**Kick-off: wheeled MIG/MAG welder, 200 A**

Body shops, farms and small fabricators ask us for a three-phase MIG/MAG welder that one person can wheel to the job with its gas and wire aboard. It comes complete with torch, work lead and clamp. We plan 3,000 a year.

**Output and supply**
- 200 A at 24 V for at least 15% of a ten-minute cycle, in air at 40 °C.
- No-load voltage adjustable from 20 V or lower to 28 V or higher.
- Runs from a 16 A, 3 x 400 V outlet; an electrician can convert it to 3 x 230 V.

**Must accept**
- Steel wire of 0.6 and 0.8 mm on standard 300 mm, 15 kg spools, fed at up to 15 m/min.
- The standard central torch connector with M33 x 2 ring.
- A 20-litre gas cylinder, 204 mm across, weighing 400 N full.

**Handling**
- Passes a 600 mm gap; no longer than 1,050 mm.
- 65 kg at most without spool and cylinder, so that two people can load it into a van.
- The front gets lifted over kerbs: 350 N upward on the handle.
- People tow machines by the torch: 200 N on its connection.
- Stands safely, cylinder aboard, when leaning 10° any way.

**Standards**
- IEC 60974-1, with enclosure IP21.

**Cost and making**
- Factory cost of 450 euros at most.
- We are a sheet-metal and assembly shop. There is no money for press dies that serve a single sheet part, and the fitters work with ordinary hand tools.

**Design reasoning**

**What 200 A and a 16 A outlet ask for**

An inverter would be the light answer. It has to switch rectified mains of 400 × √2 = 566 V, and it brings a power board, filter and heat sinks that we would buy in. The cost limit decides against it. I use a mains-frequency transformer with tapped primaries, plain diodes and a choke, and accept the weight.

Each primary has 400 turns, tapped down to 222; each secondary has 24. In star on 400 V a coil sees 231 V, so the secondary gives 231 × 24/222 = 25 V on the top step and 13.9 V on the lowest. A six-pulse bridge makes 1.35 times that, less about 2 V in the diodes: 32 V and 17 V. A seven-position switch gives off and six steps.

At 200 A a delta secondary carries 200 × 0.816/1.73 = 94 A, and the primary 94 × 24/222 = 10 A. That suits the outlet. A link strip changes the primaries from star to delta for 230 V.

**A transformer that is safe and affordable**

Each limb is 50 x 64 mm. At 231 V and 222 turns the flux density is 231/(4.44 × 50 × 222 × 0.0032) = 1.5 T, below saturation.

The windings are aluminium: 1.5 mm wire and 4 x 9 mm strip, about 4 kg in all. Copper of equal resistance would weigh twice as much and cost more. Aluminium needs more room, and here it fills the window until neighbouring coils are 5 mm apart.

Primary and secondary stop 8 mm and 6 mm short of the bobbin cheeks, while the paper between them runs right across. With its 0.8 mm thickness that gives 14.8 mm of creepage, yet to be checked against IEC 60974-1 for the 231 × 400/222 = 416 V at a coil's unused end on the top step. These margins call for laminations with a window 150 mm long, and the core weighs 22.3 kg. The core bolts run in insulating sleeves, since bare bolts and clamp angles would form a shorted turn.

**Keeping the rectifier cool**

Each bridge arm averages 200/3 = 67 A. One 50 A diode is too small, so two share it at 33 A each. Twelve press-fit diodes sit in two 4 mm aluminium plates on insulating pillars. At roughly 1 V per diode the bridge sheds 400 W while welding, or 60 W averaged at 15% duty. A 146 mm fan draws air through the rear louvres.

Thermostats on choke, transformer and rectifier lie in series in the control board's supply. When one opens, arc, wire and gas stop together.

**Spool beside transformer, cylinder over the axle**

Placed end to end in a narrow cabinet, spool (300), feeder (116), transformer (298 over its coils), cylinder platform (240) and handle (113) add up to 1,067 mm. That is over the limit before any panel or clearance. Stacking the spool on the transformer puts its centre at least 512 mm up, which hurts both stability and the person lifting 15 kg.

So a lengthwise partition makes two bays: 142 mm for wire and 212 mm for electrics. The spool's centre is then 336 mm from the ground, behind a door that swings up.

A cylinder beside the cabinet would make 360 + 204 = 564 mm, with 36 mm left for both wheels. It goes behind, its centre 17 mm ahead of the axle, so its weight neither tips the machine back nor loads the castors much. A kerb, a cradle and a chain hold it.

The 20 mm axle is clamped close to the wheels. If the whole 124 kg stood on it, each wheel's 608 N at 54.5 mm from the clamp would give 33,100/785 = 42 MPa.

**Feeding live wire**

The wire is at welding voltage, so the feeder body and spool hub are nylon. A 200 rpm gear motor drives a 30 mm roll. With the wire's centre at 14.8 mm radius, the speed is 2π × 0.0148 × 200 = 18.6 m/min. The roll has one groove for each wire size.

A bearing on a pivoted arm presses the wire. The spring acts 72 mm from the pivot and the bearing 30 mm, so 50 N of spring gives 120 N on the wire. A sprung friction brake stops the spool with the motor.

**Getting handle and torch loads into thin sheet**

The handle is a moulded bow. Its load acts 103 mm ahead of the front panel, so each side brings 175 N × 103 mm = 18 N·m. A 50 mm strip of the 1.2 mm panel would see 18,000/12 = 1,500 MPa. Two steel posts therefore carry the handle, and a 3 mm steel angle behind each spreads the moment over 180 mm of panel.

The torch socket is live and sits in a nylon flange. Two cross pins take the pull and the ring nut's torque.

**Making 3,000 a year without press dies**

Cabinet parts are cut by laser or turret punch, bent and powder coated; louvres use common turret tools. The base is 2 mm steel, the end panels 1.2 mm; door, cover and top are 1 mm aluminium to save weight. The partition is 1.5 mm galvanised steel and needs no paint.

Handle, front frame, knobs, feeder and grips repeat enough to pay for moulds. They get draft and cored sections. Threads and cross holes that would complicate a mould are cut afterwards. The metal parts of connector and torch are mostly turned brass; the contact tip is copper.

Motors, diodes, switches, contactor, gas valve, laminations, wheels and castors are bought.

**Keeping drips out**

The louvres open downward. The top has a gutter under the door hinges and an upstand behind the cover's lip, and drains 3 mm past both end panels.

**Order of assembly**

1. Axle, wheels and castors go on the base, then the finished transformer.
2. The partition is fitted out on the bench with choke, rectifier, control gear, feeder and spool holder, and lowered in.
3. The front panel follows with its controls and socket, then the rear panel with fan and gas valve.
4. Front frame, posts and handle are screwed on, and leads and hose connected.
5. Top with door, cylinder holder and cover close the cabinet.
6. Torch and work clamp are built on their cables.

**Check against the brief**

- 200 A at 24 V, 15% duty: to be tested. It rests on an estimate of the rectifier's cooling and needs a heat run.
- No-load voltage: met, 17 to 32 V.
- 16 A outlet at 400 V: met, about 10 A.
- 230 V: the links are there, but full output draws 10.2 × 1.73 = 17.6 A. It needs a larger plug and outlet, which the manual must have the electrician fit. The contactor is rated for 18 A, since one for 16 A would fall 1.6 A short, and must be tested at that load.
- Spool: met for size, 103 mm wide in the 142 mm bay and with a 50.2 mm hub for its 50.5 mm bore; spindle and partition are to be tested under 15 kg. Wire: met for 0.8 mm; for 0.6 mm the roll is turned round and the contact tip changed for one with a 0.8 mm bore, which has to come in the box but isn't in the model yet. Speed: 18.6 m/min at the motor's rated speed; to be tested under load.
- Torch connector: met for the M33 x 2 thread and the 15 mm spigot, which enters a 15.2 mm bore; the places of gas port and pins are to be checked with a standard torch.
- Cylinder: met for size, with 3 mm round it in the cradle; the platform is to be tested under its 400 N.
- Width: met, 516 mm over the axle. Length: met, about 940 mm.
- Mass: missed. The estimate is 67.7 kg, and the long core is the reason. Door, cover and top are aluminium: in steel they would weigh 6.9 kg, so they weigh 6.9 × 2.7/7.85 = 2.4 kg. They cost more and dent sooner. All pieces but the spool then come to 64.7 kg, and to these I add about 1.2 kg for the torch cable with its liner, 0.6 kg for the work lead, 0.5 kg for the mains cable and 0.7 kg for chain and inner leads. That is 2.7 kg too much. An aluminium partition would save 4.48 × (1 - 2.7/7.85) = 2.9 kg, just enough. But it carries spool, feeder and choke and takes part of the handle's load, so its strength and the hold of its screws have to be worked out first, and the mass confirmed by weighing.
- Handle, 350 N: not shown. Posts, brackets and the preload of their screws have to be worked out; screws, handle and panel are to be tested. With the spool aboard, 82.7 kg acts roughly 400 mm ahead of the axle, so lifting the castors takes about 811 × 400/825 = 393 N. That is more than the 350 N asked, and the test must cover it.
- Torch pull of 200 N and 10° lean: to be tested.
- IEC 60974-1 and IP21: to be tested.
- Cost: not costed; the sum against 450 euros is due before release. Tapped transformer, aluminium windings and die-free sheet parts serve it.
- Hand tools: missed for the diodes, which are pressed in, the transformer, whose yoke is welded and varnish baked, and the choke, whose varnish is baked too. We must buy these finished or equip the shop for them.

Known weak spots: the tension knob can be set anywhere from 0 to about 240 N on the wire, and a turn or two beyond, so the user can crush it; the stud needs a stop for the knob.  In the torch plug, only 0.9 mm of brass remains outside the trigger pins; drilling it and pressing in the sleeves must first be tried on samples.

The model that follows doesn't have the lighter partition, or any other saving of the last 2.7 kg. That holds up its release, as the mass is a need of the brief.

design.py (build123d, millimetres) builds the pieces and their assembly, and ends with product, the parts list, where each made piece names the folder of its shop programs. Its other words: bodies: what moves as one, the first standing still; joins: how the copies of a body hold; joints: a tree, each at 0 in the pose drawn; couples: gears, screws, belts and cables; followers: pushed along until they touch; rolls: how it runs on the floor; springs: their two ends; cables: drawn only; order: each copy with the way it comes from, and how far; show: about six seconds of the product at work; along: threaded on before the wire is fixed; carries: the load of its use; yearly: how many are made in a year; spec: the ratings, loads, sizes and flows of such a product. Part 1 of 4:

FILE: design.py
"""Wheeled MIG/MAG welder: 3 x 230/400 V, six steps, 200 A, with wire feeder, torch and work clamp."""
import re
from functools import cache
from math import atan2, copysign, cos, degrees, pi, radians, sin, tan

from build123d import *


# Cabinet: x from its middle, y from the front panel's face, z from the floor
HALF, DEPTH, TOP = 180, 580, 720
BASE_T, PANEL_T, SKIN_T, WALL_T = 2, 1.2, 1, 1.5
BASE_Z, BASE_TOP, BASE_L = 110, 180, 820
FLOOR, INNER = BASE_Z + BASE_T, HALF - BASE_T
DECK, DECK_X, MAT_T, MAT_RIB = 706, (-80, 142), 2.5, 4
SHOULDER, FLANGE, PANEL_TOP = 22, 26, TOP - SKIN_T - 0.5  # door and cover lap over the end panels
GUTTER, UPSTAND, EAVES = (-94, 679, 7.5), (DECK_X[1] + 7, 10), 3  # outer face, floor, height; outer face, height; the top drains past both panels
KERB_H, KERB_HALF, CRADLE_Y, CHAIN_AT, FINGER_X = 20, 55, 125, (60, 30), 57  # they hold the gas cylinder
WALL_X = -36  # spool side of the partition
WALL_BACK, SEAM_X = WALL_X + WALL_T, WALL_X - 11
PILOT, CLEAR = 3.2, 4.5  # for 4.2 sheet metal screws
SEAM_Y, SEAM_Z = (14, DEPTH - 14), (190, 623)
BASE_SCREWS = [(y, 168) for y in SEAM_Y]
COVER_SCREWS = [(y, z) for y in SEAM_Y for z in (210, 670)]
DECK_SCREWS = [(SEAM_X, DEPTH / 2), *[(x, y) for x in (SEAM_X, 118) for y in (35, DEPTH - 35)]]
FLOOR_SCREWS = [(SEAM_X, 200), (SEAM_X, 380)]
LOUVRE = (70, 12, 5)  # length, width, height
REAR_LOUVRES = [(x, z) for x in (30, 115) for z in (*range(250, 411, 20), 490, 510, 530)] + [(75, z) for z in (430, 450, 470)]
COVER_LOUVRES = [(y, z) for y in (120, 210) for z in range(240, 421, 20)]
RIB, RIB_Y, RIB_Z = (480, 4, 3), (350, 460), 410  # length, width, height
HINGE_X, HINGE_Z, HINGE_Y, KNUCKLE, LEAF_T = -82.6, 717.4, (120, 460), 5.2, 1.2
RIVET_HOLE, RIVET_DROP, DOOR_RIVETS, DECK_RIVETS = 4.3, 21, (-22, 22), (-11, 11)
PULL, PULL_HOLE = (DEPTH / 2, 217), 30
HOLDER_HALF, HOLDER_L, HOLDER_Z, HOLDER_H = 143, 100, 640, 55
HOLDER_SCREWS = [(x, HOLDER_Z + 35) for x in (-110, 0, 110)]
EARTH_D, BASE_EARTH, FRONT_EARTH, REAR_EARTH = 5, (100, 150), (165, 300), (160, 165)  # studs
TOP_EARTH, DOOR_EARTH, COVER_EARTH = (-68, 200), (260, HINGE_Z - RIVET_DROP), (50, 560)

# Running gear
WHEEL_D, WHEEL_W, WHEEL_X, HUB_L = 200, 44, HALF + 3.5, 59
AXLE_D, AXLE_Y, AXLE_L, SADDLE_X, SADDLE_W, SADDLE_BOLTS = 20, 722, 516, 150, 30, (-26, 26)
AXLE_Z, PIN_X = BASE_Z - AXLE_D / 2, WHEEL_X + HUB_L + 6
CASTOR_X, CASTOR_Y, CASTOR_D, TRAIL = 128, 42, 80, 30
CASTOR_PLATE, BRACKET_T = 76, 3

# Front frame and handle
MOULD_T = 3
FRAME_BOW = [(-41, 109), (-61, 390), (-71, 725)]  # y, z of its face
WINDOW_HALF, WINDOW_Z = 149, (138, 656)
SEAT_X, SEAT_Z, EDGE_R = 155.5, 655, 13
FRAME_SCREWS = [(x, 127) for x in (-163, 163)]
HANDLE_SCREWS, HANDLE_SEAT = [(x, 700) for x in (-166, 166)], -67
BRACKET_SPAN, TIE_SCREW = 180, (SEAM_X, 682)  # brackets and frame lead the handle's load into flanges and partition
BRACKET_BOLTS = [(x, z - BRACKET_SPAN) for x, z in HANDLE_SCREWS]
LIMITER, POST_D, POST_NOSE, POST_BORE = (8, 6.4, MOULD_T), 12, 9, 6.5  # the screws tighten on steel; the limiter's outside, bore and length
HANDLE_RISE, HANDLE_ROOT, HANDLE_REACH, HANDLE_BOW, BAR = 35, 718, 122, 18, 20

# Controls
SOCKET, SOCKET_PCD = (-78, 459), 80
SOCKET_SCREWS = [(SOCKET_PCD / 2 * cos(radians(a)), SOCKET_PCD / 2 * sin(radians(a))) for a in (90, 210, 330)]
DIAL_X = 104
POTS, TOGGLE, STEP, LAMP = [(DIAL_X, 481), (DIAL_X, 405)], (DIAL_X, 443), (DIAL_X, 247), (30, 481)
STEP_SCREWS = [(STEP[0] + x, STEP[1]) for x in (-14, 14)]
BUSHINGS = [(66, 155), (134, 155)]
POT_TURN, STEP_TURN, TICK_W, TICK_DEEP = 300, 270, 0.9, 0.3
DIALS = [*[(pot, 20, (38, 29), range(-POT_TURN // 2, POT_TURN // 2 + 1, 30)) for pot in POTS], (STEP, 25, (40, 40), range(0, STEP_TURN + 1, 45))]

# Electrical side
CORE_X, CORE_Y, LIMB, STACK = 70, 312, 50, 64  # 3UI 150 laminations
COIL_L = 3 * LIMB - 14  # the coils keep clear of the yoke's weld
CHEEK, PRIMARY_MARGIN, SECONDARY_MARGIN = 2.5, 8, 6  # the paper runs from cheek to cheek, the windings stop short: 14.8 of creepage between them
PRIMARY_BUILD, PAPER_BUILD, SECONDARY_BUILD, CHOKE_BUILD = (2.9, 13), (13, 13.8), (13.8, 22.5), (2.7, 16)  # 6 layers of up to 70 turns; 2 layers of 12
WRAP_W, WRAP_BUILD = 24, (2.4, PRIMARY_BUILD[0])  # paper over the joint of the half bobbins keeps the primary from the earthed core
LIMBS, CORE_BOLTS, FOOT_BOLTS = (-2 * LIMB, 0, 2 * LIMB), (-2 * LIMB, 2 * LIMB), (-60, 60)
FOOT_X = STACK / 2 + 22
CORE_SLEEVE, CORE_COLLAR, CORE_WASHER = (8, 6.3, 67), (18, 1.5), (18, 6.4, 1.6)  # insulated, the core's bolts make no shorted turn with the angles
CHOKE, CHOKE_LIMB, CHOKE_STACK, CHOKE_OFF, CHOKE_GAP = (262, 610), 40, 40, 25, 1.5  # EI 120 laminations: 150 uH up to 200 A
CHOKE_COIL_L = 1.5 * CHOKE_LIMB - 0.2
CHOKE_SCREWS = [(CHOKE[0] + y, CHOKE[1] + z) for y in (-50, 50) for z in (-CHOKE_LIMB, CHOKE_LIMB + CHOKE_GAP)]
RECTIFIER, PILLAR_L, PILLAR_Y, PLATE_T, PLATE_HALF, PLATE_FIN = (525, 232), 50, (-85, 85), 4, 110, 44
DIODES, DIODE_HOLE, STUD_AT, SENSOR_AT = [(x, y) for x in (0, 26) for y in (-48, 0, 48)], 12.7, (-25, 24), (-18, -24)  # two diodes in each arm of the bridge
BOARD, BOARD_SIZE, BOARD_T, BOARD_OFF = (80, 335), (110, 80), 1.6, 8
BOARD_HOLES = [(x, y) for x in (-50, 50) for y in (-35, 35)]
BOARD_PINS = [(5 * k - 27.5, -33) for k in range(12)]
CONTACTOR, AUXILIARY, STRIP, EARTH = (110, 180), (110, 600), (250, 460), (45, 150)
BONDS = [(35, 190 + 18 * k) for k in range(6)]  # a stud for each protective wire
GROMMETS, GROMMET_HOLE = [(42, SOCKET[1]), (15, SOCKET[1] + 11), (17, SOCKET[1] - 15)], 14  # power lead, hose, wires
UNIT_SCREWS = {CONTACTOR: ((-17, 38), (17, -38)), AUXILIARY: [(x, y) for x in (-54, 54) for y in (-30, 30)], STRIP: ((-55, 0), (55, 0))}
FAN, FAN_OFF, FAN_FEET, FAN_D = (75, 450), 52, (-56, 56), 150
FAN_WASHER = (8, 4.3, 0.5)  # its teeth cut through the rear panel's paint and earth the fan
VALVE, HOSE_GRIP = (140, 590), 14

# Spool side
WIRE_D, ROLL_D, WIRE_Z = 0.8, 30, WALL_X - SOCKET[0]
WIRE_Y = ROLL_D / 2 - 0.2  # the wire stands out of its groove
FEEDER, FEEDER_TOP = (110, SOCKET[1] - WIRE_Y), 30
FEEDER_SCREWS = [(x, y) for x in (-46, 46) for y in (-20, 62)]
MOTOR_SCREWS = [(16 * cos(radians(a)), 16 * sin(radians(a))) for a in range(45, 360, 90)]
ROLL_Z, ROLL_W, ROLL_BORE, GROOVES = WIRE_Z - 7, 10, 10, ((3, 0.48), (7, 0.82))  # place and depth, for 0.6 and 0.8 wire
GROOVE_FLOOR, GROOVE_FLANK, CAP_D = 0.4, 20, ROLL_D - 4
KEYWAY_W, KEYWAY_TO = 3.1, 6.4  # the roll slides over the shaft's 3 mm key by hand
GUIDE_D, GUIDE_X, GUIDE_SCREWS = 8, (-42, 42), (-10, 10)
INLET_GUIDE, OUTLET_TUBE = (GUIDE_D, 2, 80), (5, 2, FEEDER[0] - 15)  # outside, bore, length
ARM_PIVOT, ARM_W, ARM_TOP, PRESSER = (30, 46), 15.6, 62, (0, WIRE_Y + WIRE_D / 2 + 11)
ROLLER_BORE, ROLLER_PIN, PIN_SEAT = 7, 6.98, 6.92  # the pin grips in the arm's cheeks, and the bearing slides on it
STUD_PIVOT, NOSE_R, TENSION_WASHER = (-42, 42), 14, (18, 6.2, 6)  # the washer is thick enough not to cock on its stud
PIVOT_D, PIVOT_L, PIVOT_M, PIVOT_PITCH, PIVOT_B, PIVOT_NECK, PIVOT_NECKW = 6, 30, 5, 0.8, 9.5, 3.86, 2.4  # shoulder screw ISO 7379
PIVOT_RELIEF, PIVOT_HEAD, PIVOT_K, PIVOT_HEX, PIVOT_SOCKET = 2, 10, 4.5, 3, 2.4
PIVOTS = [(ARM_PIVOT, 8), (STUD_PIVOT, 5.2)]  # place, and half the room between boss and screw head
TENSION_SPRING, BRAKE_SPRING, TRIGGER_SPRING = (1.4, 10, 6, 23, 18), (2, 18, 4, 24, 20), (0.5, 5.2, 10, 20, 14)  # wire, outside, coils, free, fitted
WINDING_D, SPOOL_W, SPOOL_SEAT, PEG_R, JOURNAL = 246, 103, 9, 44.5, 19.8  # D300 spool, bore 50.5 to 53
SPOOL, HUB_WEB, HUB_END = (398, SOCKET[1] - WINDING_D / 2 - WIRE_D / 2), 70, SPOOL_SEAT + SPOOL_W + 0.6
HUB_D, HUB_KEYS, KEY_W, KEY_H = 50.2, 6, 3, 9
GATE_FLAT = HUB_D / 2 - 0.6  # a flat along the hub keeps the gate's stub clear of the spool's bore
STAY_SCREWS = [(0, -105), (0, 105)]

# Central torch connector: M33 x 2 ring, 15 mm power spigot, gas spigot and two trigger pins
GAS_PORT, *PIN_PORTS = [(11 * cos(radians(a)), 11 * sin(radians(a))) for a in (90, 165, 195)]
SOCKET_FACE, SOCKET_BACK, SOCKET_LUG = 27, -10, -38
GAS_BORE, ELBOW_THREAD = 5.1, 8  # the elbow's M5 is tapped through the gas port, away from the stem
STEM_D, STEM_PITCH, STEM_END, STEM_THREAD = 12, 1.25, -54, 26  # the power lug lies between two nuts on the stem

# Torch: x from its nose, y up
GRIP_ROWS = [(0, -12, 12, 12), (10, -21, 13.5, 13.5), (22, -31, 15, 15), (36, -31.5, 16, 15.5), (54, -28, 17, 16), (72, -24, 18, 16.5),
             (92, -21, 19, 17.5), (120, -20, 20, 19), (148, -20.5, 20.5, 20), (176, -21, 21, 21)]  # x, bottom, top, half width
GRIP_T, GRIP_L, GRIP_SCREWS = 2.2, GRIP_ROWS[-1][0], [(19, -18), (120, -13.5)]
TRIGGER_PIVOT, TRIGGER_L, TRIGGER_W, TRIGGER_TURN = (33, -19), 39, 13, 4
SWITCH_AT, SPRING_X, BODY_X, BODY_FLATS = (55.5, -12.6), 67, (10, 34), 14
NECK_D, NECK_R, NECK_ANGLE, NECK_IN, NECK_OUT = 10, 30, 50, 22, 36
NECK_NOSE, NECK_THREAD = 12.5, 10  # M10 x 1: the diffuser screws on and seats on the tube's end

# Work clamp
LEVER_T, LEVER_W, LEVER_OFF, LEVER_X, LEVER_LEAN, NOSE_CHEEK = 1.5, (25, 21.2), 19, (-130, 62), 8, 7
JAW_BOLT, TERMINAL, LEAD_TIE, JAW_W, TOOTH = 44, -56, -112, 15, 1.5  # each copper jaw runs back to a terminal inside its handle
COIL_WIRE, COIL_D, COIL_TURNS, COIL_PITCH, COIL_LEG, LEG_ANGLE = 3.8, 24, 3, 3.9, 45, 10.65

FRONT, BACK = Plane.XZ.location, Plane((0, 0, 0), (-1, 0, 0), (0, 1, 0)).location
RIGHT, LEFT = Plane.YZ.location, Plane((0, 0, 0), (0, -1, 0), (-1, 0, 0)).location
FLIP, CUT, KEEP = Rot(180, 0, 0), Mode.SUBTRACT, Mode.INTERSECT


def block(x0, x1, y0, y1, z0, z1):
    return Solid.make_box(x1 - x0, y1 - y0, z1 - z0, Plane((x0, y0, z0)))


def rod(d, z0, z1, x=0, y=0, draft=0):
    """Round along z, d across at z0; it narrows toward z1 by the draft."""
    base = Plane((x, y, z0), (1, 0, 0), (0, 0, z1 - z0))
    return Solid.make_cone(d / 2, d / 2 - abs(z1 - z0) * tan(radians(draft)), abs(z1 - z0), base) if draft else Solid.make_cylinder(d / 2, abs(z1 - z0), base)


def rods(d, z0, z1, spots, place=Location(), draft=0):
    return [place * rod(d, z0, z1, x, y, draft) for x, y in spots]


def drilled(d, depth):
    return turned((0, 0), (d, 0), (d, -depth), (0, -depth - 0.3 * d))


def hexagon(flats, z0, z1, draft=0):
    with BuildPart() as part:
        with BuildSketch(Plane.XY.offset(z0)):
            RegularPolygon(flats / 2, 6, major_radius=False)
        extrude(amount=z1 - z0, taper=draft)
    return part.part


def pad(length, width, radius, z0, z1, x=0, y=0, draft=0):
    """A rounded rectangle at z0 that narrows toward z1 by the draft."""
    with BuildPart() as part:
        with BuildSketch(Plane((x, y, z0))):
            RectangleRounded(length, width, radius)
        less = abs(z1 - z0) * tan(radians(draft))
        with BuildSketch(Plane((x, y, z1))):
            RectangleRounded(length - 2 * less, width - 2 * less, max(radius - less, 0.3))
        loft(ruled=True)
    return part.part


def prism(points, plane, start, end, radius=0):
    with BuildPart() as part:
        with BuildSketch(plane.offset(start)) as outline:
            Polygon(*points, align=None)
            if radius:
                fillet(outline.vertices(), radius)
        extrude(amount=end - start, dir=plane.z_dir)
    return part.part


def turned(*profile):
    """Revolves (diameter, z) points about z."""
    with BuildPart() as part:
        with BuildSketch(Plane.XZ):
            Polygon(*[(d / 2, z) for d, z in profile], align=None)
        revolve(axis=Axis.Z)
    return part.part


def folded(points, t, plane, start, end, radius=None):
    """Sheet t thick whose middle runs through points, bent with an inside radius of t."""
    with BuildPart() as sheet:
        with BuildSketch(plane.offset(start)):
            with BuildLine():
                FilletPolyline(*points, radius=radius or 1.5 * t)
            trace(line_width=t)
        extrude(amount=end - start, dir=plane.z_dir)
    return sheet.part


def hood():
    """A louvre's hood on z = 0, open toward -y."""
    length, width, high = LOUVRE
    with BuildPart() as part:
        add(prism([(-width / 2, 0), (width / 2, 0), (-width / 2, high)], Plane.YZ, -length / 2, length / 2))
        add(prism([(-length / 2, 0), (length / 2, 0), (length / 2 - high, high), (high - length / 2, high)], Plane.XZ, -width, width), mode=KEEP)
    return part.part


def formed(sheet, form, t, places):
    """Pushes a form out of the sheet at places on its outer face."""
    with BuildPart() as part:
        add(sheet)
        add([place * form for place in places])
        add([place * Pos(0, 0, -t) * form for place in places], mode=CUT)
    return part.part


def ticks():
    """Start and end of each dial's marks, which run out to its frame."""
    for (x, z), inner, (wide, high), angles in DIALS:
        for a in map(radians, angles):
            outer = 1 / max(abs(sin(a)) / wide, abs(cos(a)) / high)
            yield [(x + r * sin(a), z + r * cos(a)) for r in (inner, outer)]


# ---- Cabinet
def make_base():
    x, z = HALF - BASE_T / 2, BASE_Z + BASE_T / 2
    with BuildPart() as base:
        add(folded([(-x, BASE_TOP), (-x, z), (x, z), (x, BASE_TOP)], BASE_T, Plane.XZ, -BASE_L, 0))
        chamfer(base.edges().filter_by(Axis.X).group_by(Axis.Z)[-1].group_by(Axis.Y)[-1], 25)
        add(folded([(BASE_L - 10, z), (BASE_L + 3, z), (BASE_L + 3, FLOOR + KERB_H)], BASE_T, Plane.YZ, -KERB_HALF, KERB_HALF))
        add(rods(CLEAR, -HALF, HALF, BASE_SCREWS, RIGHT), mode=CUT)
        add([*rods(PILOT, BASE_Z, FLOOR, FLOOR_SCREWS), rod(EARTH_D, BASE_Z, FLOOR, *BASE_EARTH)], mode=CUT)
        for side in (-1, 1):
            add(rod(10.5, BASE_Z, FLOOR, side * CASTOR_X, CASTOR_Y), mode=CUT)
            add(rods(6.6, BASE_Z, FLOOR, [(side * SADDLE_X, AXLE_Y + y) for y in SADDLE_BOLTS]), mode=CUT)
            add(rods(6.6, BASE_Z, FLOOR, [(CORE_X + side * FOOT_X, CORE_Y + y) for y in FOOT_BOLTS]), mode=CUT)
    return base.part


def end_panel():
    """What front and rear panel share: shoulders, side flanges and a shelf for the top."""
    t, left, right = PANEL_T, DECK_X[0] + 2, UPSTAND[0] - 2
    edge = INNER - 2 * t
    with BuildPart() as panel:
        with BuildSketch(Plane.XZ) as face:
            with Locations((0, (FLOOR + PANEL_TOP) / 2)):
                Rectangle(2 * edge, PANEL_TOP - FLOOR)
            fillet(face.vertices().group_by(Axis.Y)[-1], SHOULDER - 2)
        extrude(amount=-t)
        add(block(left, right + 3, 0, t, DECK - 5, TOP), mode=CUT)
        add(folded([(t / 2, DECK - 5), (t / 2, DECK - t / 2), (48, DECK - t / 2)], t, Plane.YZ, left, right))
        x = INNER - t / 2
        add(folded([(-x, FLANGE), (-x, t / 2), (x, t / 2), (x, FLANGE)], t, Plane.XY, FLOOR + 4, TOP - SHOULDER - 2))
        add(block(GUTTER[0] - 1, left, 0, t, GUTTER[1] - 1, TOP), mode=CUT)
        add(rods(PILOT, -HALF, HALF, BASE_SCREWS[:1], RIGHT) + rods(PILOT, 0, HALF, COVER_SCREWS[:2], RIGHT), mode=CUT)
        add(rods(PILOT, DECK - t, DECK, DECK_SCREWS[1::2]), mode=CUT)
        add(rods(CLEAR, -t, 0, [(SEAM_X, z) for z in SEAM_Z], FRONT), mode=CUT)
    return panel.part


def make_front_panel():
    holes = {38.6: [SOCKET], PILOT: [(SOCKET[0] + x, SOCKET[1] + z) for x, z in SOCKET_SCREWS], 16.5: [LAMP], 7.5: POTS, 3: [(x + 7.8, z) for x, z in POTS],
             12.5: [TOGGLE, STEP], CLEAR: STEP_SCREWS, 5.5: [TIE_SCREW], 22.3: BUSHINGS, 8.7: FRAME_SCREWS, 6.6: HANDLE_SCREWS + BRACKET_BOLTS, EARTH_D: [FRONT_EARTH]}
    with BuildPart() as panel:
        add(end_panel())
        for d, spots in holes.items():
            add(rods(d, -PANEL_T, 0, spots, FRONT), mode=CUT)
        with BuildSketch(Plane.XZ):
            for (x0, z0), (x1, z1) in ticks():
                with Locations(((x0 + x1) / 2, (z0 + z1) / 2)):
                    Rectangle(Vector(x1 - x0, z1 - z0).length, TICK_W, rotation=degrees(atan2(z1 - z0, x1 - x0)))
        extrude(amount=-TICK_DEEP, mode=CUT)
    return panel.part


def make_rear_panel():
    with BuildPart() as panel:
        add(end_panel().mirror(Plane.XZ.offset(-DEPTH / 2)))
        for d, spots in {PILOT: HOLDER_SCREWS, CLEAR: [(FAN[0] + x, FAN[1]) for x in FAN_FEET], 13.6: [VALVE], EARTH_D: [REAR_EARTH]}.items():
            add(rods(d, -DEPTH, PANEL_T - DEPTH, spots, FRONT), mode=CUT)
    return formed(panel.part, hood(), PANEL_T, [Pos(x, DEPTH, z) * BACK for x, z in REAR_LOUVRES])


def make_partition():
    t, x, lip = WALL_T, WALL_X + WALL_T / 2, WALL_X - 22
    y0, y1 = PANEL_T + t / 2, DEPTH - PANEL_T - t / 2
    holes = {56: [FEEDER], 12.5: [SPOOL], GROMMET_HOLE: GROMMETS,
             CLEAR: [(y - u, z + v) for (y, z), spots in ((FEEDER, FEEDER_SCREWS), (SPOOL, STAY_SCREWS)) for u, v in spots],
             6.6: [(RECTIFIER[0], RECTIFIER[1] + v) for v in PILLAR_Y] + CHOKE_SCREWS, 4.2: [(BOARD[0] + u, BOARD[1] + v) for u, v in BOARD_HOLES], EARTH_D: [EARTH, *BONDS],
             PILOT: [(y + u, z + v) for (y, z), spots in UNIT_SCREWS.items() for u, v in spots]}
    with BuildPart() as wall:
        add(block(WALL_X, WALL_BACK, y0 + 1.5 * t, y1 - 1.5 * t, FLOOR + 2 * t, DECK - 2 * t))
        add(folded([(lip, FLOOR + t / 2), (x, FLOOR + t / 2), (x, DECK - t / 2), (lip, DECK - t / 2)], t, Plane.XZ, 55 - DEPTH, -55))
        add(folded([(lip, y0), (x, y0), (x, y1), (lip, y1)], t, Plane.XY, FLOOR + 10, DECK - 10))
        add(block(lip, WALL_BACK, 0, y0 + 1.5 * t, SOCKET[1] - 50, SOCKET[1] + 50), mode=CUT)  # clear of the socket
        for d, spots in holes.items():
            add(rods(d, WALL_X, WALL_BACK, spots, RIGHT), mode=CUT)
        add(rods(PILOT, -DEPTH, 0, [(SEAM_X, z) for z in SEAM_Z], FRONT) + rods(5.5, -5, 0, [TIE_SCREW], FRONT), mode=CUT)
        add(rods(PILOT, DECK - t, DECK, DECK_SCREWS[:1]) + rods(CLEAR, FLOOR, FLOOR + t, FLOOR_SCREWS), mode=CUT)
    length, width, high = RIB
    rib = pad(width + 2 * high, length + 2 * high, high + 1, 0, high, draft=45)
    return formed(wall.part, rib, t, [Pos(WALL_BACK, y, RIB_Z) * RIGHT for y in RIB_Y])

def make_top():
    """A gutter lies under the door's hinges, and an upstand behind the cover's lip."""
    half = SKIN_T / 2
    rim, floor, left, right, z = GUTTER[0] + half, GUTTER[1] + half, DECK_X[0] + half, UPSTAND[0] - half, DECK + half
    with BuildPart() as top:
        add(folded([(rim, GUTTER[1] + GUTTER[2]), (rim, floor), (left, floor), (left, z), (right, z), (right, DECK + UPSTAND[1])], SKIN_T, Plane.XZ, -DEPTH - EAVES, EAVES))
        add(block(FINGER_X - 4, FINGER_X + 4, DEPTH - 0.5, DEPTH + EAVES, DECK, TOP), mode=CUT)
        add([*rods(CLEAR, DECK, TOP, DECK_SCREWS), rod(EARTH_D, DECK, TOP, *TOP_EARTH)], mode=CUT)
        add(rods(RIVET_HOLE, -HALF, 0, [(y + v, HINGE_Z - RIVET_DROP) for y in HINGE_Y for v in DECK_RIVETS], RIGHT), mode=CUT)
    return top.part


def make_mat():
    left, right, z = DECK_X[0] + 3, DECK_X[1] - 1, DECK + SKIN_T
    ribs = [(x + u, z + MAT_T - v) for x in range(left + 1, right - 3, MAT_RIB) for u, v in ((0, 1), (1, 0), (2, 0), (3, 1))]
    with BuildPart() as mat:
        add(prism([(right, z + MAT_T - 1), (right, z), (left, z), (left, z + MAT_T - 1), *ribs], Plane.XZ, 1 - DEPTH, -1))
        add(rods(9, z, TOP, DECK_SCREWS), mode=CUT)
    return mat.part


def side_skin(side, lip_x, lip_z, gap):
    x, z = side * (INNER + SKIN_T / 2), TOP - SKIN_T / 2
    return folded([(x, BASE_TOP + 1.5), (x, z), (lip_x, z), (lip_x, lip_z)], SKIN_T, Plane.XZ, 0.3 - DEPTH, -gap, [SHOULDER - SKIN_T / 2, 1.5 * SKIN_T])


def make_door():
    with BuildPart() as door:
        add(side_skin(-1, HINGE_X - KNUCKLE / 2 - SKIN_T / 2, TOP - 32, 1))
        add([block(HINGE_X - 6, HINGE_X, y, y + 3, GUTTER[1], TOP) for y in (0, DEPTH - 3)], mode=CUT)  # the lip swings clear of the end panels
        add(rods(PULL_HOLE, -HALF, -INNER, [PULL], RIGHT), mode=CUT)
        add(rods(RIVET_HOLE, HINGE_X - 10, HINGE_X, [(y + v, HINGE_Z - RIVET_DROP) for y in HINGE_Y for v in DOOR_RIVETS], RIGHT), mode=CUT)
        add(RIGHT * rod(EARTH_D, HINGE_X - 10, HINGE_X, *DOOR_EARTH), mode=CUT)
    return door.part


def make_cover():
    with BuildPart() as cover:
        add(side_skin(1, DECK_X[1] + SKIN_T / 2, DECK + SKIN_T + 0.2, 0.3))
        add([*rods(CLEAR, INNER, HALF, COVER_SCREWS, RIGHT), RIGHT * rod(EARTH_D, INNER, HALF, *COVER_EARTH)], mode=CUT)
    return formed(cover.part, hood(), SKIN_T, [Pos(INNER + SKIN_T, y, z) * RIGHT for y, z in COVER_LOUVRES])


def make_cylinder_holder():
    t, x = BASE_T, HOLDER_HALF - BASE_T / 2
    with BuildPart() as holder:
        add(folded([(-x, HOLDER_H), (-x, t / 2), (x, t / 2), (x, HOLDER_H)], t, Plane.XZ, -HOLDER_L, -2 * t))
        chamfer(holder.edges().filter_by(Axis.X).group_by(Axis.Z)[-1].group_by(Axis.Y)[-1], 12)
        add(folded([(t / 2, HOLDER_H), (t / 2, t / 2), (10, t / 2)], t, Plane.YZ, 6 - x, x - 6))
        add(block(FINGER_X - 3, FINGER_X + 3, 0, t, HOLDER_H, HOLDER_H + 22))  # the idle chain hangs on this finger
        add(block(GUTTER[0] - 3, DECK_X[0] + 4, 0, t, GUTTER[1] - 3 - HOLDER_Z, HOLDER_H), mode=CUT)
        add(rod(210, 0, t, 0, CRADLE_Y), mode=CUT)  # cradle for a 20 litre cylinder, 204 across
        add([RIGHT * rod(8, 0, HALF, *CHAIN_AT), block(-HALF, 0, CHAIN_AT[0] - 1.5, CHAIN_AT[0] + 1.5, CHAIN_AT[1] - 4, HOLDER_H)], mode=CUT)  # the chain's eye, and a slot that takes any link
        add(rods(CLEAR, -t, 0, [(u, z - HOLDER_Z) for u, z in HOLDER_SCREWS], FRONT), mode=CUT)
    return holder.part


def make_finger_pull():
    grip = PULL_HOLE - 0.5
    return turned((0, -14), (27, -14), (29, -4), (PULL_HOLE + 1.2, -SKIN_T - 0.8), (PULL_HOLE + 1.2, -SKIN_T - 0.35), (grip, -SKIN_T - 0.35), (grip, 0), (38, 0), (37.6, 1.4), (35, 2.4), (28, 2.4), (26, 1), (23.6, -12), (0, -12))


# ---- Front frame and handle
def frame_side(inset):
    """The frame as seen from the side, run right across."""
    (y0, z0), _, (y1, z1) = FRAME_BOW
    with BuildPart() as slab:
        with BuildSketch(Plane.YZ) as side:
            with BuildLine():
                ThreePointArc(*FRAME_BOW)
                Polyline((y1, z1), (10, z1 + 1.5), (10, z0 - 1), (y0, z0))
            make_face()
            fillet(side.vertices().sort_by(Axis.X)[0], 65)
            if inset:
                offset(amount=-inset, kind=Kind.INTERSECTION)
        extrude(amount=HALF + 10, both=True)
    return slab.part


def wedge(x0, x1, z0, z1, draft):
    """From the panel forward, with sides that close in by the draft."""
    return FRONT * pad(x1 - x0, z1 - z0, 1, 0, 90, (x0 + x1) / 2, (z0 + z1) / 2, draft)


@cache
def frame_body(inset):
    z0, z1 = WINDOW_Z
    with BuildPart() as body:
        add(frame_side(inset))
        add(prism([(s * (x - inset), y) for s, x, y in ((1, HALF, 0), (1, HALF - 2, -100), (-1, HALF - 2, -100), (-1, HALF, 0))], Plane.XY, 0, 800), mode=KEEP)
        fillet([e for e in body.edges() if abs(e.center().X) > HALF - 6 and e.center().Y < -1 and e.center().Z > z0], EDGE_R - inset)
        before = body.edges()
        with BuildSketch(Plane.XZ.offset(-1)):
            with Locations((0, (z0 + z1) / 2)):
                RectangleRounded(2 * (WINDOW_HALF + inset), z1 - z0 + 2 * inset, 12 + inset)
        with BuildSketch(Plane.XZ.offset(80)):
            with Locations((0, (z0 + z1) / 2 + 3)):
                RectangleRounded(2 * (WINDOW_HALF + inset) + 3, z1 - z0 + 2 * inset + 10, 14 + inset)
        loft(ruled=True, mode=CUT)
        fillet([e for e in body.edges() if e not in before and abs(e.center().X) < WINDOW_HALF + 6 and e.bounding_box().max.Y < -20 and z0 - 8 < e.center().Z < z1 + 15], 4.5 - inset)
        for s in (-1, 1):  # seats of the handle's feet
            add(wedge(*sorted((s * (SEAT_X - inset), s * 200)), SEAT_Z - inset, 800, -0.6), mode=CUT)
    return body.part


def make_front_frame():
    with BuildPart() as beads:
        add([wedge(s * (SEAT_X - 2.9) - 2.8, s * (SEAT_X - 2.9) + 2.8, 505, TOP + 4, 0.65) for s in (-1, 1)])
        add(Pos(0, -4, 0) * frame_side(0), mode=KEEP)
    with BuildPart() as frame:
        add(frame_body(0))
        add(beads.part)
        add(frame_body(MOULD_T).cut(*rods(19, -1, 60, FRAME_SCREWS, FRONT, -1), FRONT * rod(11, -1, 80, *TIE_SCREW, -0.6)), mode=CUT)
        add([FRONT * pad(23, 58, 9, 0, MOULD_T, copysign(164.5, x), z - 17) for x, z in HANDLE_SCREWS])  # ears under the handle
        add(rods(13, MOULD_T, 60, FRAME_SCREWS, FRONT, -1) + rods(LIMITER[0] + 0.2, 0, MOULD_T, FRAME_SCREWS, FRONT), mode=CUT)
        add([*rods(POST_D + 0.6, 0, MOULD_T, HANDLE_SCREWS, FRONT), FRONT * rod(6, 0, 64, *TIE_SCREW, 0.55)], mode=CUT)
    return frame.part


HANDLE_AXES = Pos(0, 0, HANDLE_ROOT) * Rot(90 - HANDLE_RISE, 0, 0)  # the legs rise along its z
HANDLE_SIDE = [(4, -50), (-9, 135), (-30.5, 135), (-32, 92), (-64, 43), (-172, -50)]


def bow(half, reach, lean, radius):
    """An arch across the handle: upright sides that lean in, and a bowed top."""
    with BuildPart() as arch:
        with BuildSketch(Plane.XZ) as outline:
            with BuildLine():
                ThreePointArc((lean - half, reach - HANDLE_BOW), (0, reach), (half - lean, reach - HANDLE_BOW))
                Polyline((half - lean, reach - HANDLE_BOW), (half, -45), (-half, -45), (lean - half, reach - HANDLE_BOW))
            make_face()
            fillet(outline.vertices().group_by(Axis.Y)[-1], radius)
        extrude(amount=200, both=True)
    return arch.part


def handle_side(inset):
    with BuildPart() as slab:
        with BuildSketch(Plane.YZ) as side:
            Polygon(*HANDLE_SIDE, align=None)
            fillet([v for v in side.vertices() if 0 < v.Y < 100], 40)
            if inset:
                offset(amount=-inset, kind=Kind.INTERSECTION)
        extrude(amount=HALF + 10, both=True)
    return slab.part


@cache
def handle_body(inset):
    with BuildPart() as body:
        add(handle_side(inset))
        add(bow(HALF + 1 - inset, HANDLE_REACH - inset, 4, 34 - inset), mode=KEEP)
        fillet([e for e in body.edges() if e.center().Z > -44 and abs(e.tangent_at(0.5).Y) < 0.9 and (abs(e.center().X) > 150 or e.center().Z > 110)], EDGE_R - 2 - inset)
    return body.part


def screw_pockets(d, y0, y1):
    """Clear of the handle's screws, and flared upward the way that the legs rise."""
    flare = (y0 - y1) * tan(radians(HANDLE_RISE + 2))
    with BuildPart() as pockets:
        for x, z in HANDLE_SCREWS:
            for y, wide, more in ((y0, d, 0.2), (y1, d + (y0 - y1) / 25, flare)):
                with BuildSketch(Plane.XZ.offset(-y)), Locations((x, z + more / 2)):
                    SlotOverall(wide + more, wide, rotation=90)
            loft(ruled=True)
    return HANDLE_AXES.inverse() * pockets.part


def handle_holes():
    return [screw_pockets(13, HANDLE_SEAT, -100), screw_pockets(POST_NOSE + 0.2, HANDLE_SEAT + MOULD_T, HANDLE_SEAT)]


def make_handle():
    cabinet = HANDLE_AXES.inverse()
    inner, z = SEAT_X + 2, HANDLE_SCREWS[0][1]
    with BuildPart() as room:
        add(handle_body(MOULD_T))
        for x, root, tip, low in [(-inner, 3, 1.2, -45), (inner, 3, 1.2, -45), *[(x, 1.3, 0.6, 60) for x in (-105, -52, 0, 52, 105)]]:  # the legs' inner walls and the bar's ribs
            add(prism([(x - tip, low), (x + tip, low), (x + root, 125), (x - root, 125)], Plane.XZ, -20, 200), mode=CUT)
        seat = prism([(HANDLE_SEAT + MOULD_T, z - 9), (HANDLE_SEAT + MOULD_T, z + 7), (-92, z + 29), (-92, z - 9)], Plane.YZ, -HALF, HALF)
        add(cabinet * seat.cut(block(-inner, inner, -100, 0, 0, 800)), mode=CUT)
    with BuildPart() as handle:
        add(handle_body(0))
        add(room.part, mode=CUT)
        add(bow(inner - 1.2, HANDLE_REACH - BAR, 1.6, 14), mode=CUT)
        add(cabinet * block(-200, 200, -150, -0.3, SEAT_Z + 1, 800), mode=KEEP)
        add(cabinet * block(-176.3, 176.3, -MOULD_T, 0, SEAT_Z, z + 12.3), mode=CUT)
        add(handle_holes(), mode=CUT)
    return handle.part


POST_PROFILE = [(POST_NOSE, -HANDLE_SEAT), (POST_NOSE, -HANDLE_SEAT - MOULD_T), (POST_D, -HANDLE_SEAT - MOULD_T), (POST_D, 0)]


def make_handle_post():
    return turned(*POST_PROFILE, (POST_BORE, 0), (POST_BORE, -HANDLE_SEAT))


def make_handle_bracket():
    t, half = BRACKET_T, BRACKET_SPAN / 2
    with BuildPart() as bracket:
        add(folded([(-15, 24), (-15, t / 2), (8, t / 2)], t, Plane.XY, -half - 9, half + 9))
        add(rods(6.6, -t, 0, [(0, -half), (0, half)], FRONT), mode=CUT)
    return bracket.part


# ---- Running gear
def make_axle():
    with BuildPart() as axle:
        Cylinder(AXLE_D / 2, AXLE_L)
        chamfer(axle.edges().filter_by(GeomType.CIRCLE), 0.5)
        add(rods(5, -AXLE_D, AXLE_D, [(0, -PIN_X), (0, PIN_X)], FRONT), mode=CUT)
    return axle.part


def make_axle_saddle():
    t, y = BASE_T, AXLE_D / 2 + BASE_T / 2 + 0.1
    half = [(y, -AXLE_D - t / 2), (y, -t / 2), (38, -t / 2)]
    with BuildPart() as saddle:
        add(folded([(-u, z) for u, z in half[::-1]] + half, t, Plane.YZ, -SADDLE_W / 2, SADDLE_W / 2))
        add(rods(6.6, -t, 0, [(0, u) for u in SADDLE_BOLTS]), mode=CUT)
    return saddle.part


def make_castor_plate():
    return pad(CASTOR_PLATE, CASTOR_PLATE, 5, 0, BRACKET_T).cut(rod(10.5, 0, BRACKET_T))


def make_wheel_centre():
    mid = HUB_L - WHEEL_W / 2 - 1
    side = [(44, 21), (88, 10), (112, 10), (116, 18), (122, 18)]
    return turned((AXLE_D + 0.3, 0), (34, 0), (34, mid - 21), *[(d, mid - z) for d, z in side], *[(d, mid + z) for d, z in side[::-1]], (40, HUB_L), (AXLE_D + 0.3, HUB_L))


def make_wheel_tyre():
    mid = HUB_L - WHEEL_W / 2 - 1
    with BuildPart() as tyre:
        add(turned((122, mid - 18), (130, mid - WHEEL_W / 2), (WHEEL_D, mid - WHEEL_W / 2), (WHEEL_D, mid + WHEEL_W / 2), (130, mid + WHEEL_W / 2), (122, mid + 18)))
        fillet([e for e in tyre.edges().filter_by(GeomType.CIRCLE) if e.radius > 90], 8)
        add([turned((WHEEL_D - 3, z - 0.6), (WHEEL_D + 1, z - 1.2), (WHEEL_D + 1, z + 1.2), (WHEEL_D - 3, z + 0.6)) for z in (mid - 11, mid - 3.7, mid + 3.7, mid + 11)], mode=CUT)
    return tyre.part


CASTOR_AXLE = Pos(TRAIL, 0, CASTOR_D / 2 - BASE_Z) * FRONT


def make_castor_head():
    return turned((0, 20), (10, 20), (10, 0), (44, 0), (48, -2), (48, -5), (12, -5), (12, -7.9), (17, -7.9), (17, -10), (0, -10))


def make_castor_fork():
    z = CASTOR_D / 2 - BASE_Z
    with BuildPart() as fork:
        add([rod(48, -7.7, -5.2), block(-20, 20, -18.5, 18.5, -7.7, -5.2)])
        for y in (-18.5, 16):
            add(prism([(-20, -6), (20, -6), (TRAIL + 12, z - 3), (TRAIL - 2, z - 14), (-20, z + 26)], Plane.XZ, y, y + 2.5, 1.5))
        add([CASTOR_AXLE * part for part in (rod(8, -27, 20), hexagon(13, 18.5, 24), hexagon(13, -25, -18.5))])
        add(rod(12.2, -8, -5), mode=CUT)
    return fork.part


def make_castor_wheel():
    side = [(8.2, 15.8), (18, 15.8), (20, 4), (52, 4), (56, 13), (CASTOR_D - 10, 14), (CASTOR_D - 2, 11), (CASTOR_D, 5)]
    with BuildPart() as wheel:
        add(turned(*side, *[(d, -z) for d, z in side[::-1]]))
        with PolarLocations(18.5, 6):
            Box(19, 2, 20)
    return wheel.part


# ---- Controls and torch socket: z out of the panel's face
def d_shaft(d, z0, z1, flat_from, draft=0):
    return rod(d, z0, z1, draft=draft).cut(pad(2 * d, d, 1, flat_from, z1, 0, -0.75 * d, -draft))


def make_potentiometer_body():
    z = -PANEL_T
    with BuildPart() as body:
        add([rod(16.5, z - 8.5, z), rod(7, z, z + 7), block(-7, 7, -12.5, 0, z - 3.3, z - 1.9), block(7.35, 8.25, -1.2, 1.2, z - 1, z + 1.2)])
        add([block(x - 1.1, x + 1.1, -17.5, -8, z - 3.8, z - 3.3) for x in (-5, 0, 5)])
        add(rod(6.12, z - 1.5, z + 7), mode=CUT)
    return body.part


def make_potentiometer_shaft():
    return d_shaft(6, -PANEL_T - 1.4, 20 - PANEL_T, 10 - PANEL_T)


DIAL_SCREW, STEP_SCREW = Pos(0, -1.5, 15) * FRONT, Pos(0, -3, 13) * FRONT  # set screws on the shafts' flats
INSERT_D, INSERT_WAY = 4, 4.8  # they pull on brass inserts; the step knob's goes in through the end of its grip


def dial_knob_blank():
    with BuildPart() as knob:
        add(turned((27, 1), (31, 1), (30.4, 6), (28, 7.5), (17, 9.5), (15, 11), (13.6, 22.5), (12, 23.5), (0, 23.5), (0, 9), (9, 9), (13, 7.8), (26.6, 5.3)))
        with PolarLocations(7.6, 12, 15):
            add(Pos(0, 0, 12) * Rot(0, -3.5, 0) * rod(1.4, 0, 13, draft=-1), mode=CUT)
        add(rod(2.6, 7.5, 9.4, 0, 11.5, 5))  # pointer
        add(d_shaft(6.3, 9, 20 - PANEL_T, 9, 0.55), mode=CUT)
    return knob.part


def make_dial_knob():
    return dial_knob_blank().cut(DIAL_SCREW * rod(INSERT_D, -0.5, 7))


def make_step_switch_body():
    z = -PANEL_T
    with BuildPart() as body:
        add(pad(48, 48, 4, z - 22, z))
        add([rod(50 - 2 * (k % 2), z - 35 - 13 * k, z - 22 - 13 * k) for k in range(6)])
        add([block(-8, 8, -29, 29, z - 33 - 13 * k, z - 24 - 13 * k) for k in range(6)])
        add([rod(8.7, z - 10, z), *rods(4, z - 10, z, [(x - STEP[0], 0) for x, _ in STEP_SCREWS])], mode=CUT)
    return body.part


def make_step_switch_shaft():
    return rod(8.6, -PANEL_T - 9.9, 3).fuse(pad(6, 6, 0.6, 3, 20))


def step_knob_blank():
    with BuildPart() as grip:
        add(pad(14, 45, 6, 6, 26, draft=4))
        fillet(grip.edges().group_by(Axis.Z)[-1], 2.5)
    with BuildPart() as knob:
        add(turned((42, 1), (47, 1), (46.4, 5.5), (44, 7), (0, 7), (0, 4.5), (41.6, 4.5)))
        add(grip.part)
        add([pad(8.6, length, 2, 4.5, 23.5, 0, y, 4) for length, y in ((11.6, -13.8), (14, 12.6))], mode=CUT)
        add(pad(6.4, 6.4, 0.6, 4.5, 23.5, draft=0.55), mode=CUT)
        add(pad(2, 10, 0.8, 25.5, 26.6, 0, 12, 5))  # pointer
    return knob.part


def make_step_knob():
    return step_knob_blank().cut(STEP_SCREW * rod(INSERT_D, -0.5, 8), STEP_SCREW * rod(INSERT_WAY, 13, 20))


def make_toggle_body():
    z = -PANEL_T
    with BuildPart() as body:
        add([block(-14.5, 14.5, -8.75, 8.75, z - 20, z), rod(12, z, z + 12), *[block(x - 0.4, x + 0.4, -3.15, 3.15, z - 28, z - 20) for x in (-9.5, 0)]])
        add(rod(8, z + 4, z + 12), mode=CUT)
    return body.part


def make_toggle_lever():
    with BuildPart() as lever:
        Sphere(3.9)
        add(rod(3.6, 0, 18, draft=-2.5))
        with Locations((0, 0, 18)):
            Sphere(2.7)
    return lever.part


def make_lamp():
    return turned((0, -36), (14, -36), (14, -23), (16, -23), (16, 0), (20, 0), (20, 4), (18, 7), (12, 8.6), (0, 9))


def make_bushing():
    return turned((10, -12), (19, -12), (23.6, -2.4), (23.6, -1.4), (21.8, -1.4), (21.8, 0), (29, 0), (28, 3), (22, 5), (18, 5), (17, 9), (10, 9))


SOCKET_PINS = [Rot(0, 0, a) * Pos(18.5, 0, -6) * LEFT for a in (45, 225)]  # they take the ring nut's torque and the torch's pull


def socket_flange_blank():
    with BuildPart() as flange:
        add(turned((33.15, SOCKET_BACK), (37.6, SOCKET_BACK), (38, 0), (38.4, 8), (40.4, 8), (47, 0), (96, 0), (95.6, 3), (52, 3), (43, 11), (39.6, 11), (39, 14), (33.6, 14)))
        add(rods(CLEAR, 0, 3, SOCKET_SCREWS), mode=CUT)
    return flange.part


def make_socket_flange():
    return socket_flange_blank().cut(*[at * rod(3, -1, 3) for at in SOCKET_PINS])


SOCKET_PROFILE = [(31, SOCKET_FACE), (33, SOCKET_FACE - 1), (33, 17), (30, 17), (30, 14), (33, 14), (33, SOCKET_BACK),
                  (STEM_D, SOCKET_BACK), (STEM_D, STEM_END + 1), (STEM_D - 2, STEM_END), (GUIDE_D, STEM_END), (GUIDE_D, -80)]
TUBE_SCREW = Pos(0, -OUTLET_TUBE[0] / 2, -20) * FRONT  # slackened, it lets the outlet tube out through the socket's mouth


def make_torch_socket():
    with BuildPart() as socket:
        add(turned(*SOCKET_PROFILE, (5.1, -80), (5.1, -1), (15.2, -1), (15.2, SOCKET_FACE)))
        add([rod(GAS_BORE, SOCKET_BACK + ELBOW_THREAD, SOCKET_FACE, *GAS_PORT), rod(5, SOCKET_BACK, SOCKET_FACE, *GAS_PORT), *rods(4, SOCKET_BACK, SOCKET_FACE, PIN_PORTS)], mode=CUT)
        add([Pos(*GAS_PORT, SOCKET_FACE) * turned((0, 0), (5.9, 0), (0, -2.95)), *[at * Pos(0, 0, 2) * FLIP * drilled(3, 6.5) for at in SOCKET_PINS], TUBE_SCREW * rod(3, -1, 4)], mode=CUT)
    return socket.part


BARB = Pos(4, 0, 4.5) * RIGHT


def make_hose_elbow():
    with BuildPart() as elbow:
        add([rod(5, -5, 0), block(-4, 4, -4, 4, 0, 9), hexagon(7, 9, 12), BARB * turned((0, 0), (4, 0), (4, 8), (5, 8), (4, 14), (0, 14))])
        add([rod(2.5, -5, 6), BARB * rod(2.5, -4, 14)], mode=CUT)
    return elbow.part


def make_trigger_contact():
    """It ends 2.5 down in its sleeve, clear of the plug's live face."""
    return rod(3, SOCKET_BACK - 6, SOCKET_FACE - 2.5).cut(rod(2.1, SOCKET_FACE - 10, SOCKET_FACE))


def make_tube(outside, bore, length):
    return turned((bore, 0), (outside, 0), (outside, length), (bore, length))


def wire_guide(outside, bore, length):
    """The wire comes in at the countersunk end."""
    mouth = outside - 1
    return turned((bore, 0), (outside, 0), (outside, length), (mouth, length), (bore, length - (mouth - bore) / 2))


def make_outlet_tube():
    return wire_guide(*OUTLET_TUBE)


# ---- Transformer, choke and rectifier
def make_laminations(width, height, stack, windows, holes, hole):
    with BuildPart() as core:
        add(block(-width / 2, width / 2, 0, height, -stack / 2, stack / 2))
        for x0, x1, y in windows:
            add(block(x0, x1, y, height, -stack, stack), mode=CUT)
        for x, y in holes:
            add(rod(hole, -stack, stack, x, y), mode=CUT)
    return core.part

def half_bobbin(limb, stack, length, build):
    """Two of these, flanges outward, carry a coil."""
    x, y = (size + 0.6 + 2 * length * tan(radians(0.5)) for size in (limb, stack))
    with BuildPart() as bobbin:
        add([pad(limb + 2 * build, stack + 2 * build, 10, 0, CHEEK, draft=2), pad(x + 4, y + 4, 2.9, 0, length, draft=0.5)])
        add(pad(x, y, 0.9, 0, length, draft=0.5), mode=CUT)
        add([pad(10, build, 3, 0, CHEEK, 0, s * (y + build + 5) / 2, -2) for s in (-1, 1)], mode=CUT)  # the leads come out here
    return bobbin.part


def make_bobbin():
    return half_bobbin(LIMB, STACK, COIL_L / 2, LIMB / 2 - 1)


def make_choke_bobbin():
    return half_bobbin(CHOKE_LIMB, CHOKE_STACK, CHOKE_COIL_L / 2, CHOKE_LIMB / 2 - 1)


def make_winding(limb, stack, length, inside, outside, margin=0):
    outer, inner = (pad(limb + 2 * build, stack + 2 * build, build, CHEEK + margin, length - CHEEK - margin) for build in (outside, inside))
    return outer.cut(inner)


def make_margin_tape():
    return make_winding(LIMB, STACK, PRIMARY_MARGIN + 2 * CHEEK, *PRIMARY_BUILD)


def make_joint_wrap():
    return make_winding(LIMB, STACK, COIL_L, *WRAP_BUILD, (COIL_L - WRAP_W) / 2 - CHEEK)


def make_core_angle():
    t = BASE_T
    with BuildPart() as angle:
        add(folded([(t / 2, LIMB - 4), (t / 2, t / 2), (36, t / 2)], t, Plane.XZ, -2.5 * LIMB, 2.5 * LIMB))
        add(rods(CORE_SLEEVE[0] + 0.4, 0, t, [(y, LIMB / 2) for y in CORE_BOLTS], RIGHT) + rods(6.6, 0, t, [(FOOT_X - STACK / 2, y) for y in FOOT_BOLTS]), mode=CUT)
        add(rod(EARTH_D, 0, t, FOOT_X - STACK / 2), mode=CUT)
    return angle.part


def make_core_sleeve():
    (outside, bore, length), (collar, thick) = CORE_SLEEVE, CORE_COLLAR
    return turned((bore, -length), (outside, -length), (outside, 0), (collar, 0), (collar, thick), (bore, thick))


def make_choke_shim():
    return block(-CHOKE_STACK / 2, CHOKE_STACK / 2, -CHOKE_GAP / 2, CHOKE_GAP / 2, -1.5 * CHOKE_LIMB, 1.5 * CHOKE_LIMB)


def make_thermostat():
    return turned((0, 0), (17, 0), (17, 4.5), (15, 4.5), (15, 11), (0, 11)).fuse(*[block(x - 0.4, x + 0.4, -3.15, 3.15, 11, 20) for x in (-4, 4)])


def make_rectifier_plate():
    t = PLATE_T
    with BuildPart() as plate:
        add(folded([(-PLATE_HALF, PLATE_FIN), (-PLATE_HALF, t / 2), (PLATE_HALF, t / 2), (PLATE_HALF, PLATE_FIN)], t, Plane.YZ, -45, 45, 1.75 * t))
        add(rods(DIODE_HOLE, 0, t, DIODES) + rods(6.6, 0, t, [STUD_AT, *[(0, y) for y in PILLAR_Y]]) + rods(CLEAR, 0, t, [SENSOR_AT]), mode=CUT)
    return plate.part


def make_diode():
    return turned((0, -1), (DIODE_HOLE + 0.06, -1), (DIODE_HOLE + 0.06, PLATE_T), (15.8, PLATE_T), (15.8, PLATE_T + 2), (10, PLATE_T + 5), (2.5, PLATE_T + 5), (2.5, 24), (0, 24))


def make_pillar():
    return hexagon(16, 0, PILLAR_L).fuse(rod(6, PILLAR_L, PILLAR_L + 12)).cut(rod(6, 0, 13))


def make_lug(hole, cable):
    """Tube lug; its barrel points along -x."""
    r = hole / 2 + 3
    with BuildPart() as lug:
        add([rod(2 * r, 0, 2), block(-r - 4, 0, -cable / 2, cable / 2, 0, 2), RIGHT * rod(cable, -r - 16, -r - 3, 0, cable / 2)])
        add(rod(hole, 0, 2), mode=CUT)
    return lug.part


# ---- Control gear, fan and gas valve
CONTACTOR_POLES = [(x, y) for y in (22, -22) for x in (-15, -5, 5, 15)]
AUXILIARY_TAGS, AUXILIARY_H = [(x, y) for y in (18, -18) for x in (-12, 0, 12)], 86
STRIP_POLES = [(10 * k - 40, 0) for k in range(9)]  # R6, L3, S6, L1, T6, L2; 230 V tap, supply, 400 V tap


def wall_unit(at, base, bodies, terminals, height):
    with BuildPart() as unit:
        add([pad(*base, 2, 0, 2.5), *bodies, *rods(6, height - 4, height, terminals)])
        add(rods(CLEAR, 0, 3, UNIT_SCREWS[at]), mode=CUT)
    return unit.part


def make_contactor():
    return wall_unit(CONTACTOR, (45, 88), [pad(45, 64, 2, 0, 58), pad(45, 28, 2, 58, 80)], CONTACTOR_POLES, 60)


def make_auxiliary_transformer():
    return wall_unit(AUXILIARY, (122, 84), [block(-48, 48, -42, 42, 0, 60), pad(62, 60, 5, 60, 82)], AUXILIARY_TAGS, AUXILIARY_H)


def make_link_strip():
    """Linked for 400 V: a comb joins the coils' ends in star. For 230 V, straight links join each end to the phase beside it."""
    star = [x for x, _ in STRIP_POLES[:6:2]]
    comb = [block(star[0] - 2, star[-1] + 2, 8, 11, 14, 18), *[block(x - 2, x + 2, 0, 11, 14, 18) for x in star]]
    return wall_unit(STRIP, (122, 24), [block(-47, 47, -12, 12, 0, 14), *comb, block(26, 44, 1, 4, 14, 18)], STRIP_POLES, 18)


def make_control_board():
    with BuildPart() as board:
        with BuildSketch():
            Rectangle(*BOARD_SIZE)
            with Locations(*BOARD_HOLES):
                Circle(1.6, mode=CUT)
        extrude(amount=BOARD_T)
    return board.part


def make_fan_bracket():
    t = WALL_T
    half = [(42, FAN_OFF + t / 2), (42, t / 2), (68, t / 2)]
    with BuildPart() as bracket:
        add(folded([(-x, z) for x, z in half[::-1]] + half, t, Plane.XZ, -18, 18))
        add([rod(18, FAN_OFF, FAN_OFF + t), *rods(CLEAR, FAN_OFF, FAN_OFF + t, [(-24, 0), (24, 0)]), *rods(PILOT, 0, t, [(x, 0) for x in FAN_FEET])], mode=CUT)
    return bracket.part


def make_fan_motor():
    with BuildPart() as motor:
        add([block(-30.5, 30.5, -42, 22, -27, -7), pad(34, 31, 4, -38, 4, 0, -37.5), block(-29, 29, -8, 8, -34, 0), rod(16, -41, 14), *rods(4, 0, 25, [(-24, 0), (24, 0)])])
        add(rod(5.1, -30, 14), mode=CUT)
    return motor.part


BLADES, BLADE_PITCH, BLADE_Z = 4, 22, 10
BLADE = [(19, -13), (FAN_D / 2 - 3, -23), (FAN_D / 2 - 3, 23), (19, 13)]


def make_impeller():
    with BuildPart() as blade:
        add(prism(BLADE, Plane.XY, -5, 25, 9).fuse(block(17, 28, -12, 12, -5, 25)))
        add(Pos(0, 0, BLADE_Z) * Rot(BLADE_PITCH, 0, 0) * block(0, FAN_D, -40, 40, -1, 1), mode=KEEP)
    with BuildPart() as impeller:
        with PolarLocations(0, BLADES):
            add(blade.part)
        add(rod(46, 0, 21, draft=0.6))
        add(turned((11.5, 0), (42, 0), (41.4, 18.8), (12, 18.8)), mode=CUT)
        add([rod(5.6, 0, 9.8, draft=1), rod(4.92, 9.8, 18.8)], mode=CUT)
    return impeller.part


def make_gas_valve():
    with BuildPart() as valve:
        add([block(-11, 11, -11, 11, -40, 0), block(-15, 15, 11, 45, -35, -5), turned((0, -58), (4, -58), (5, -52), (4, -52), (4, -40), (13, -39), (13, 12), (6, 12), (6, 22), (7, 22), (6, 28), (0, 28))])
        add(rod(2.5, -58, 28), mode=CUT)
    return valve.part


# ---- Wire feeder: x toward the socket, y up, z out of the partition
def motor_opening():
    """The seat of the motor's 25 mm boss; the screws stand in slots that open into it, so no thin web lies between."""
    with BuildPart() as opening:
        with BuildSketch(Plane.XY.offset(FEEDER_TOP)):
            Circle(12.6)
            for at in MOTOR_SCREWS[:2]:
                SlotCenterPoint((0, 0), at, CLEAR)
        extrude(amount=-MOULD_T)
    return opening.part
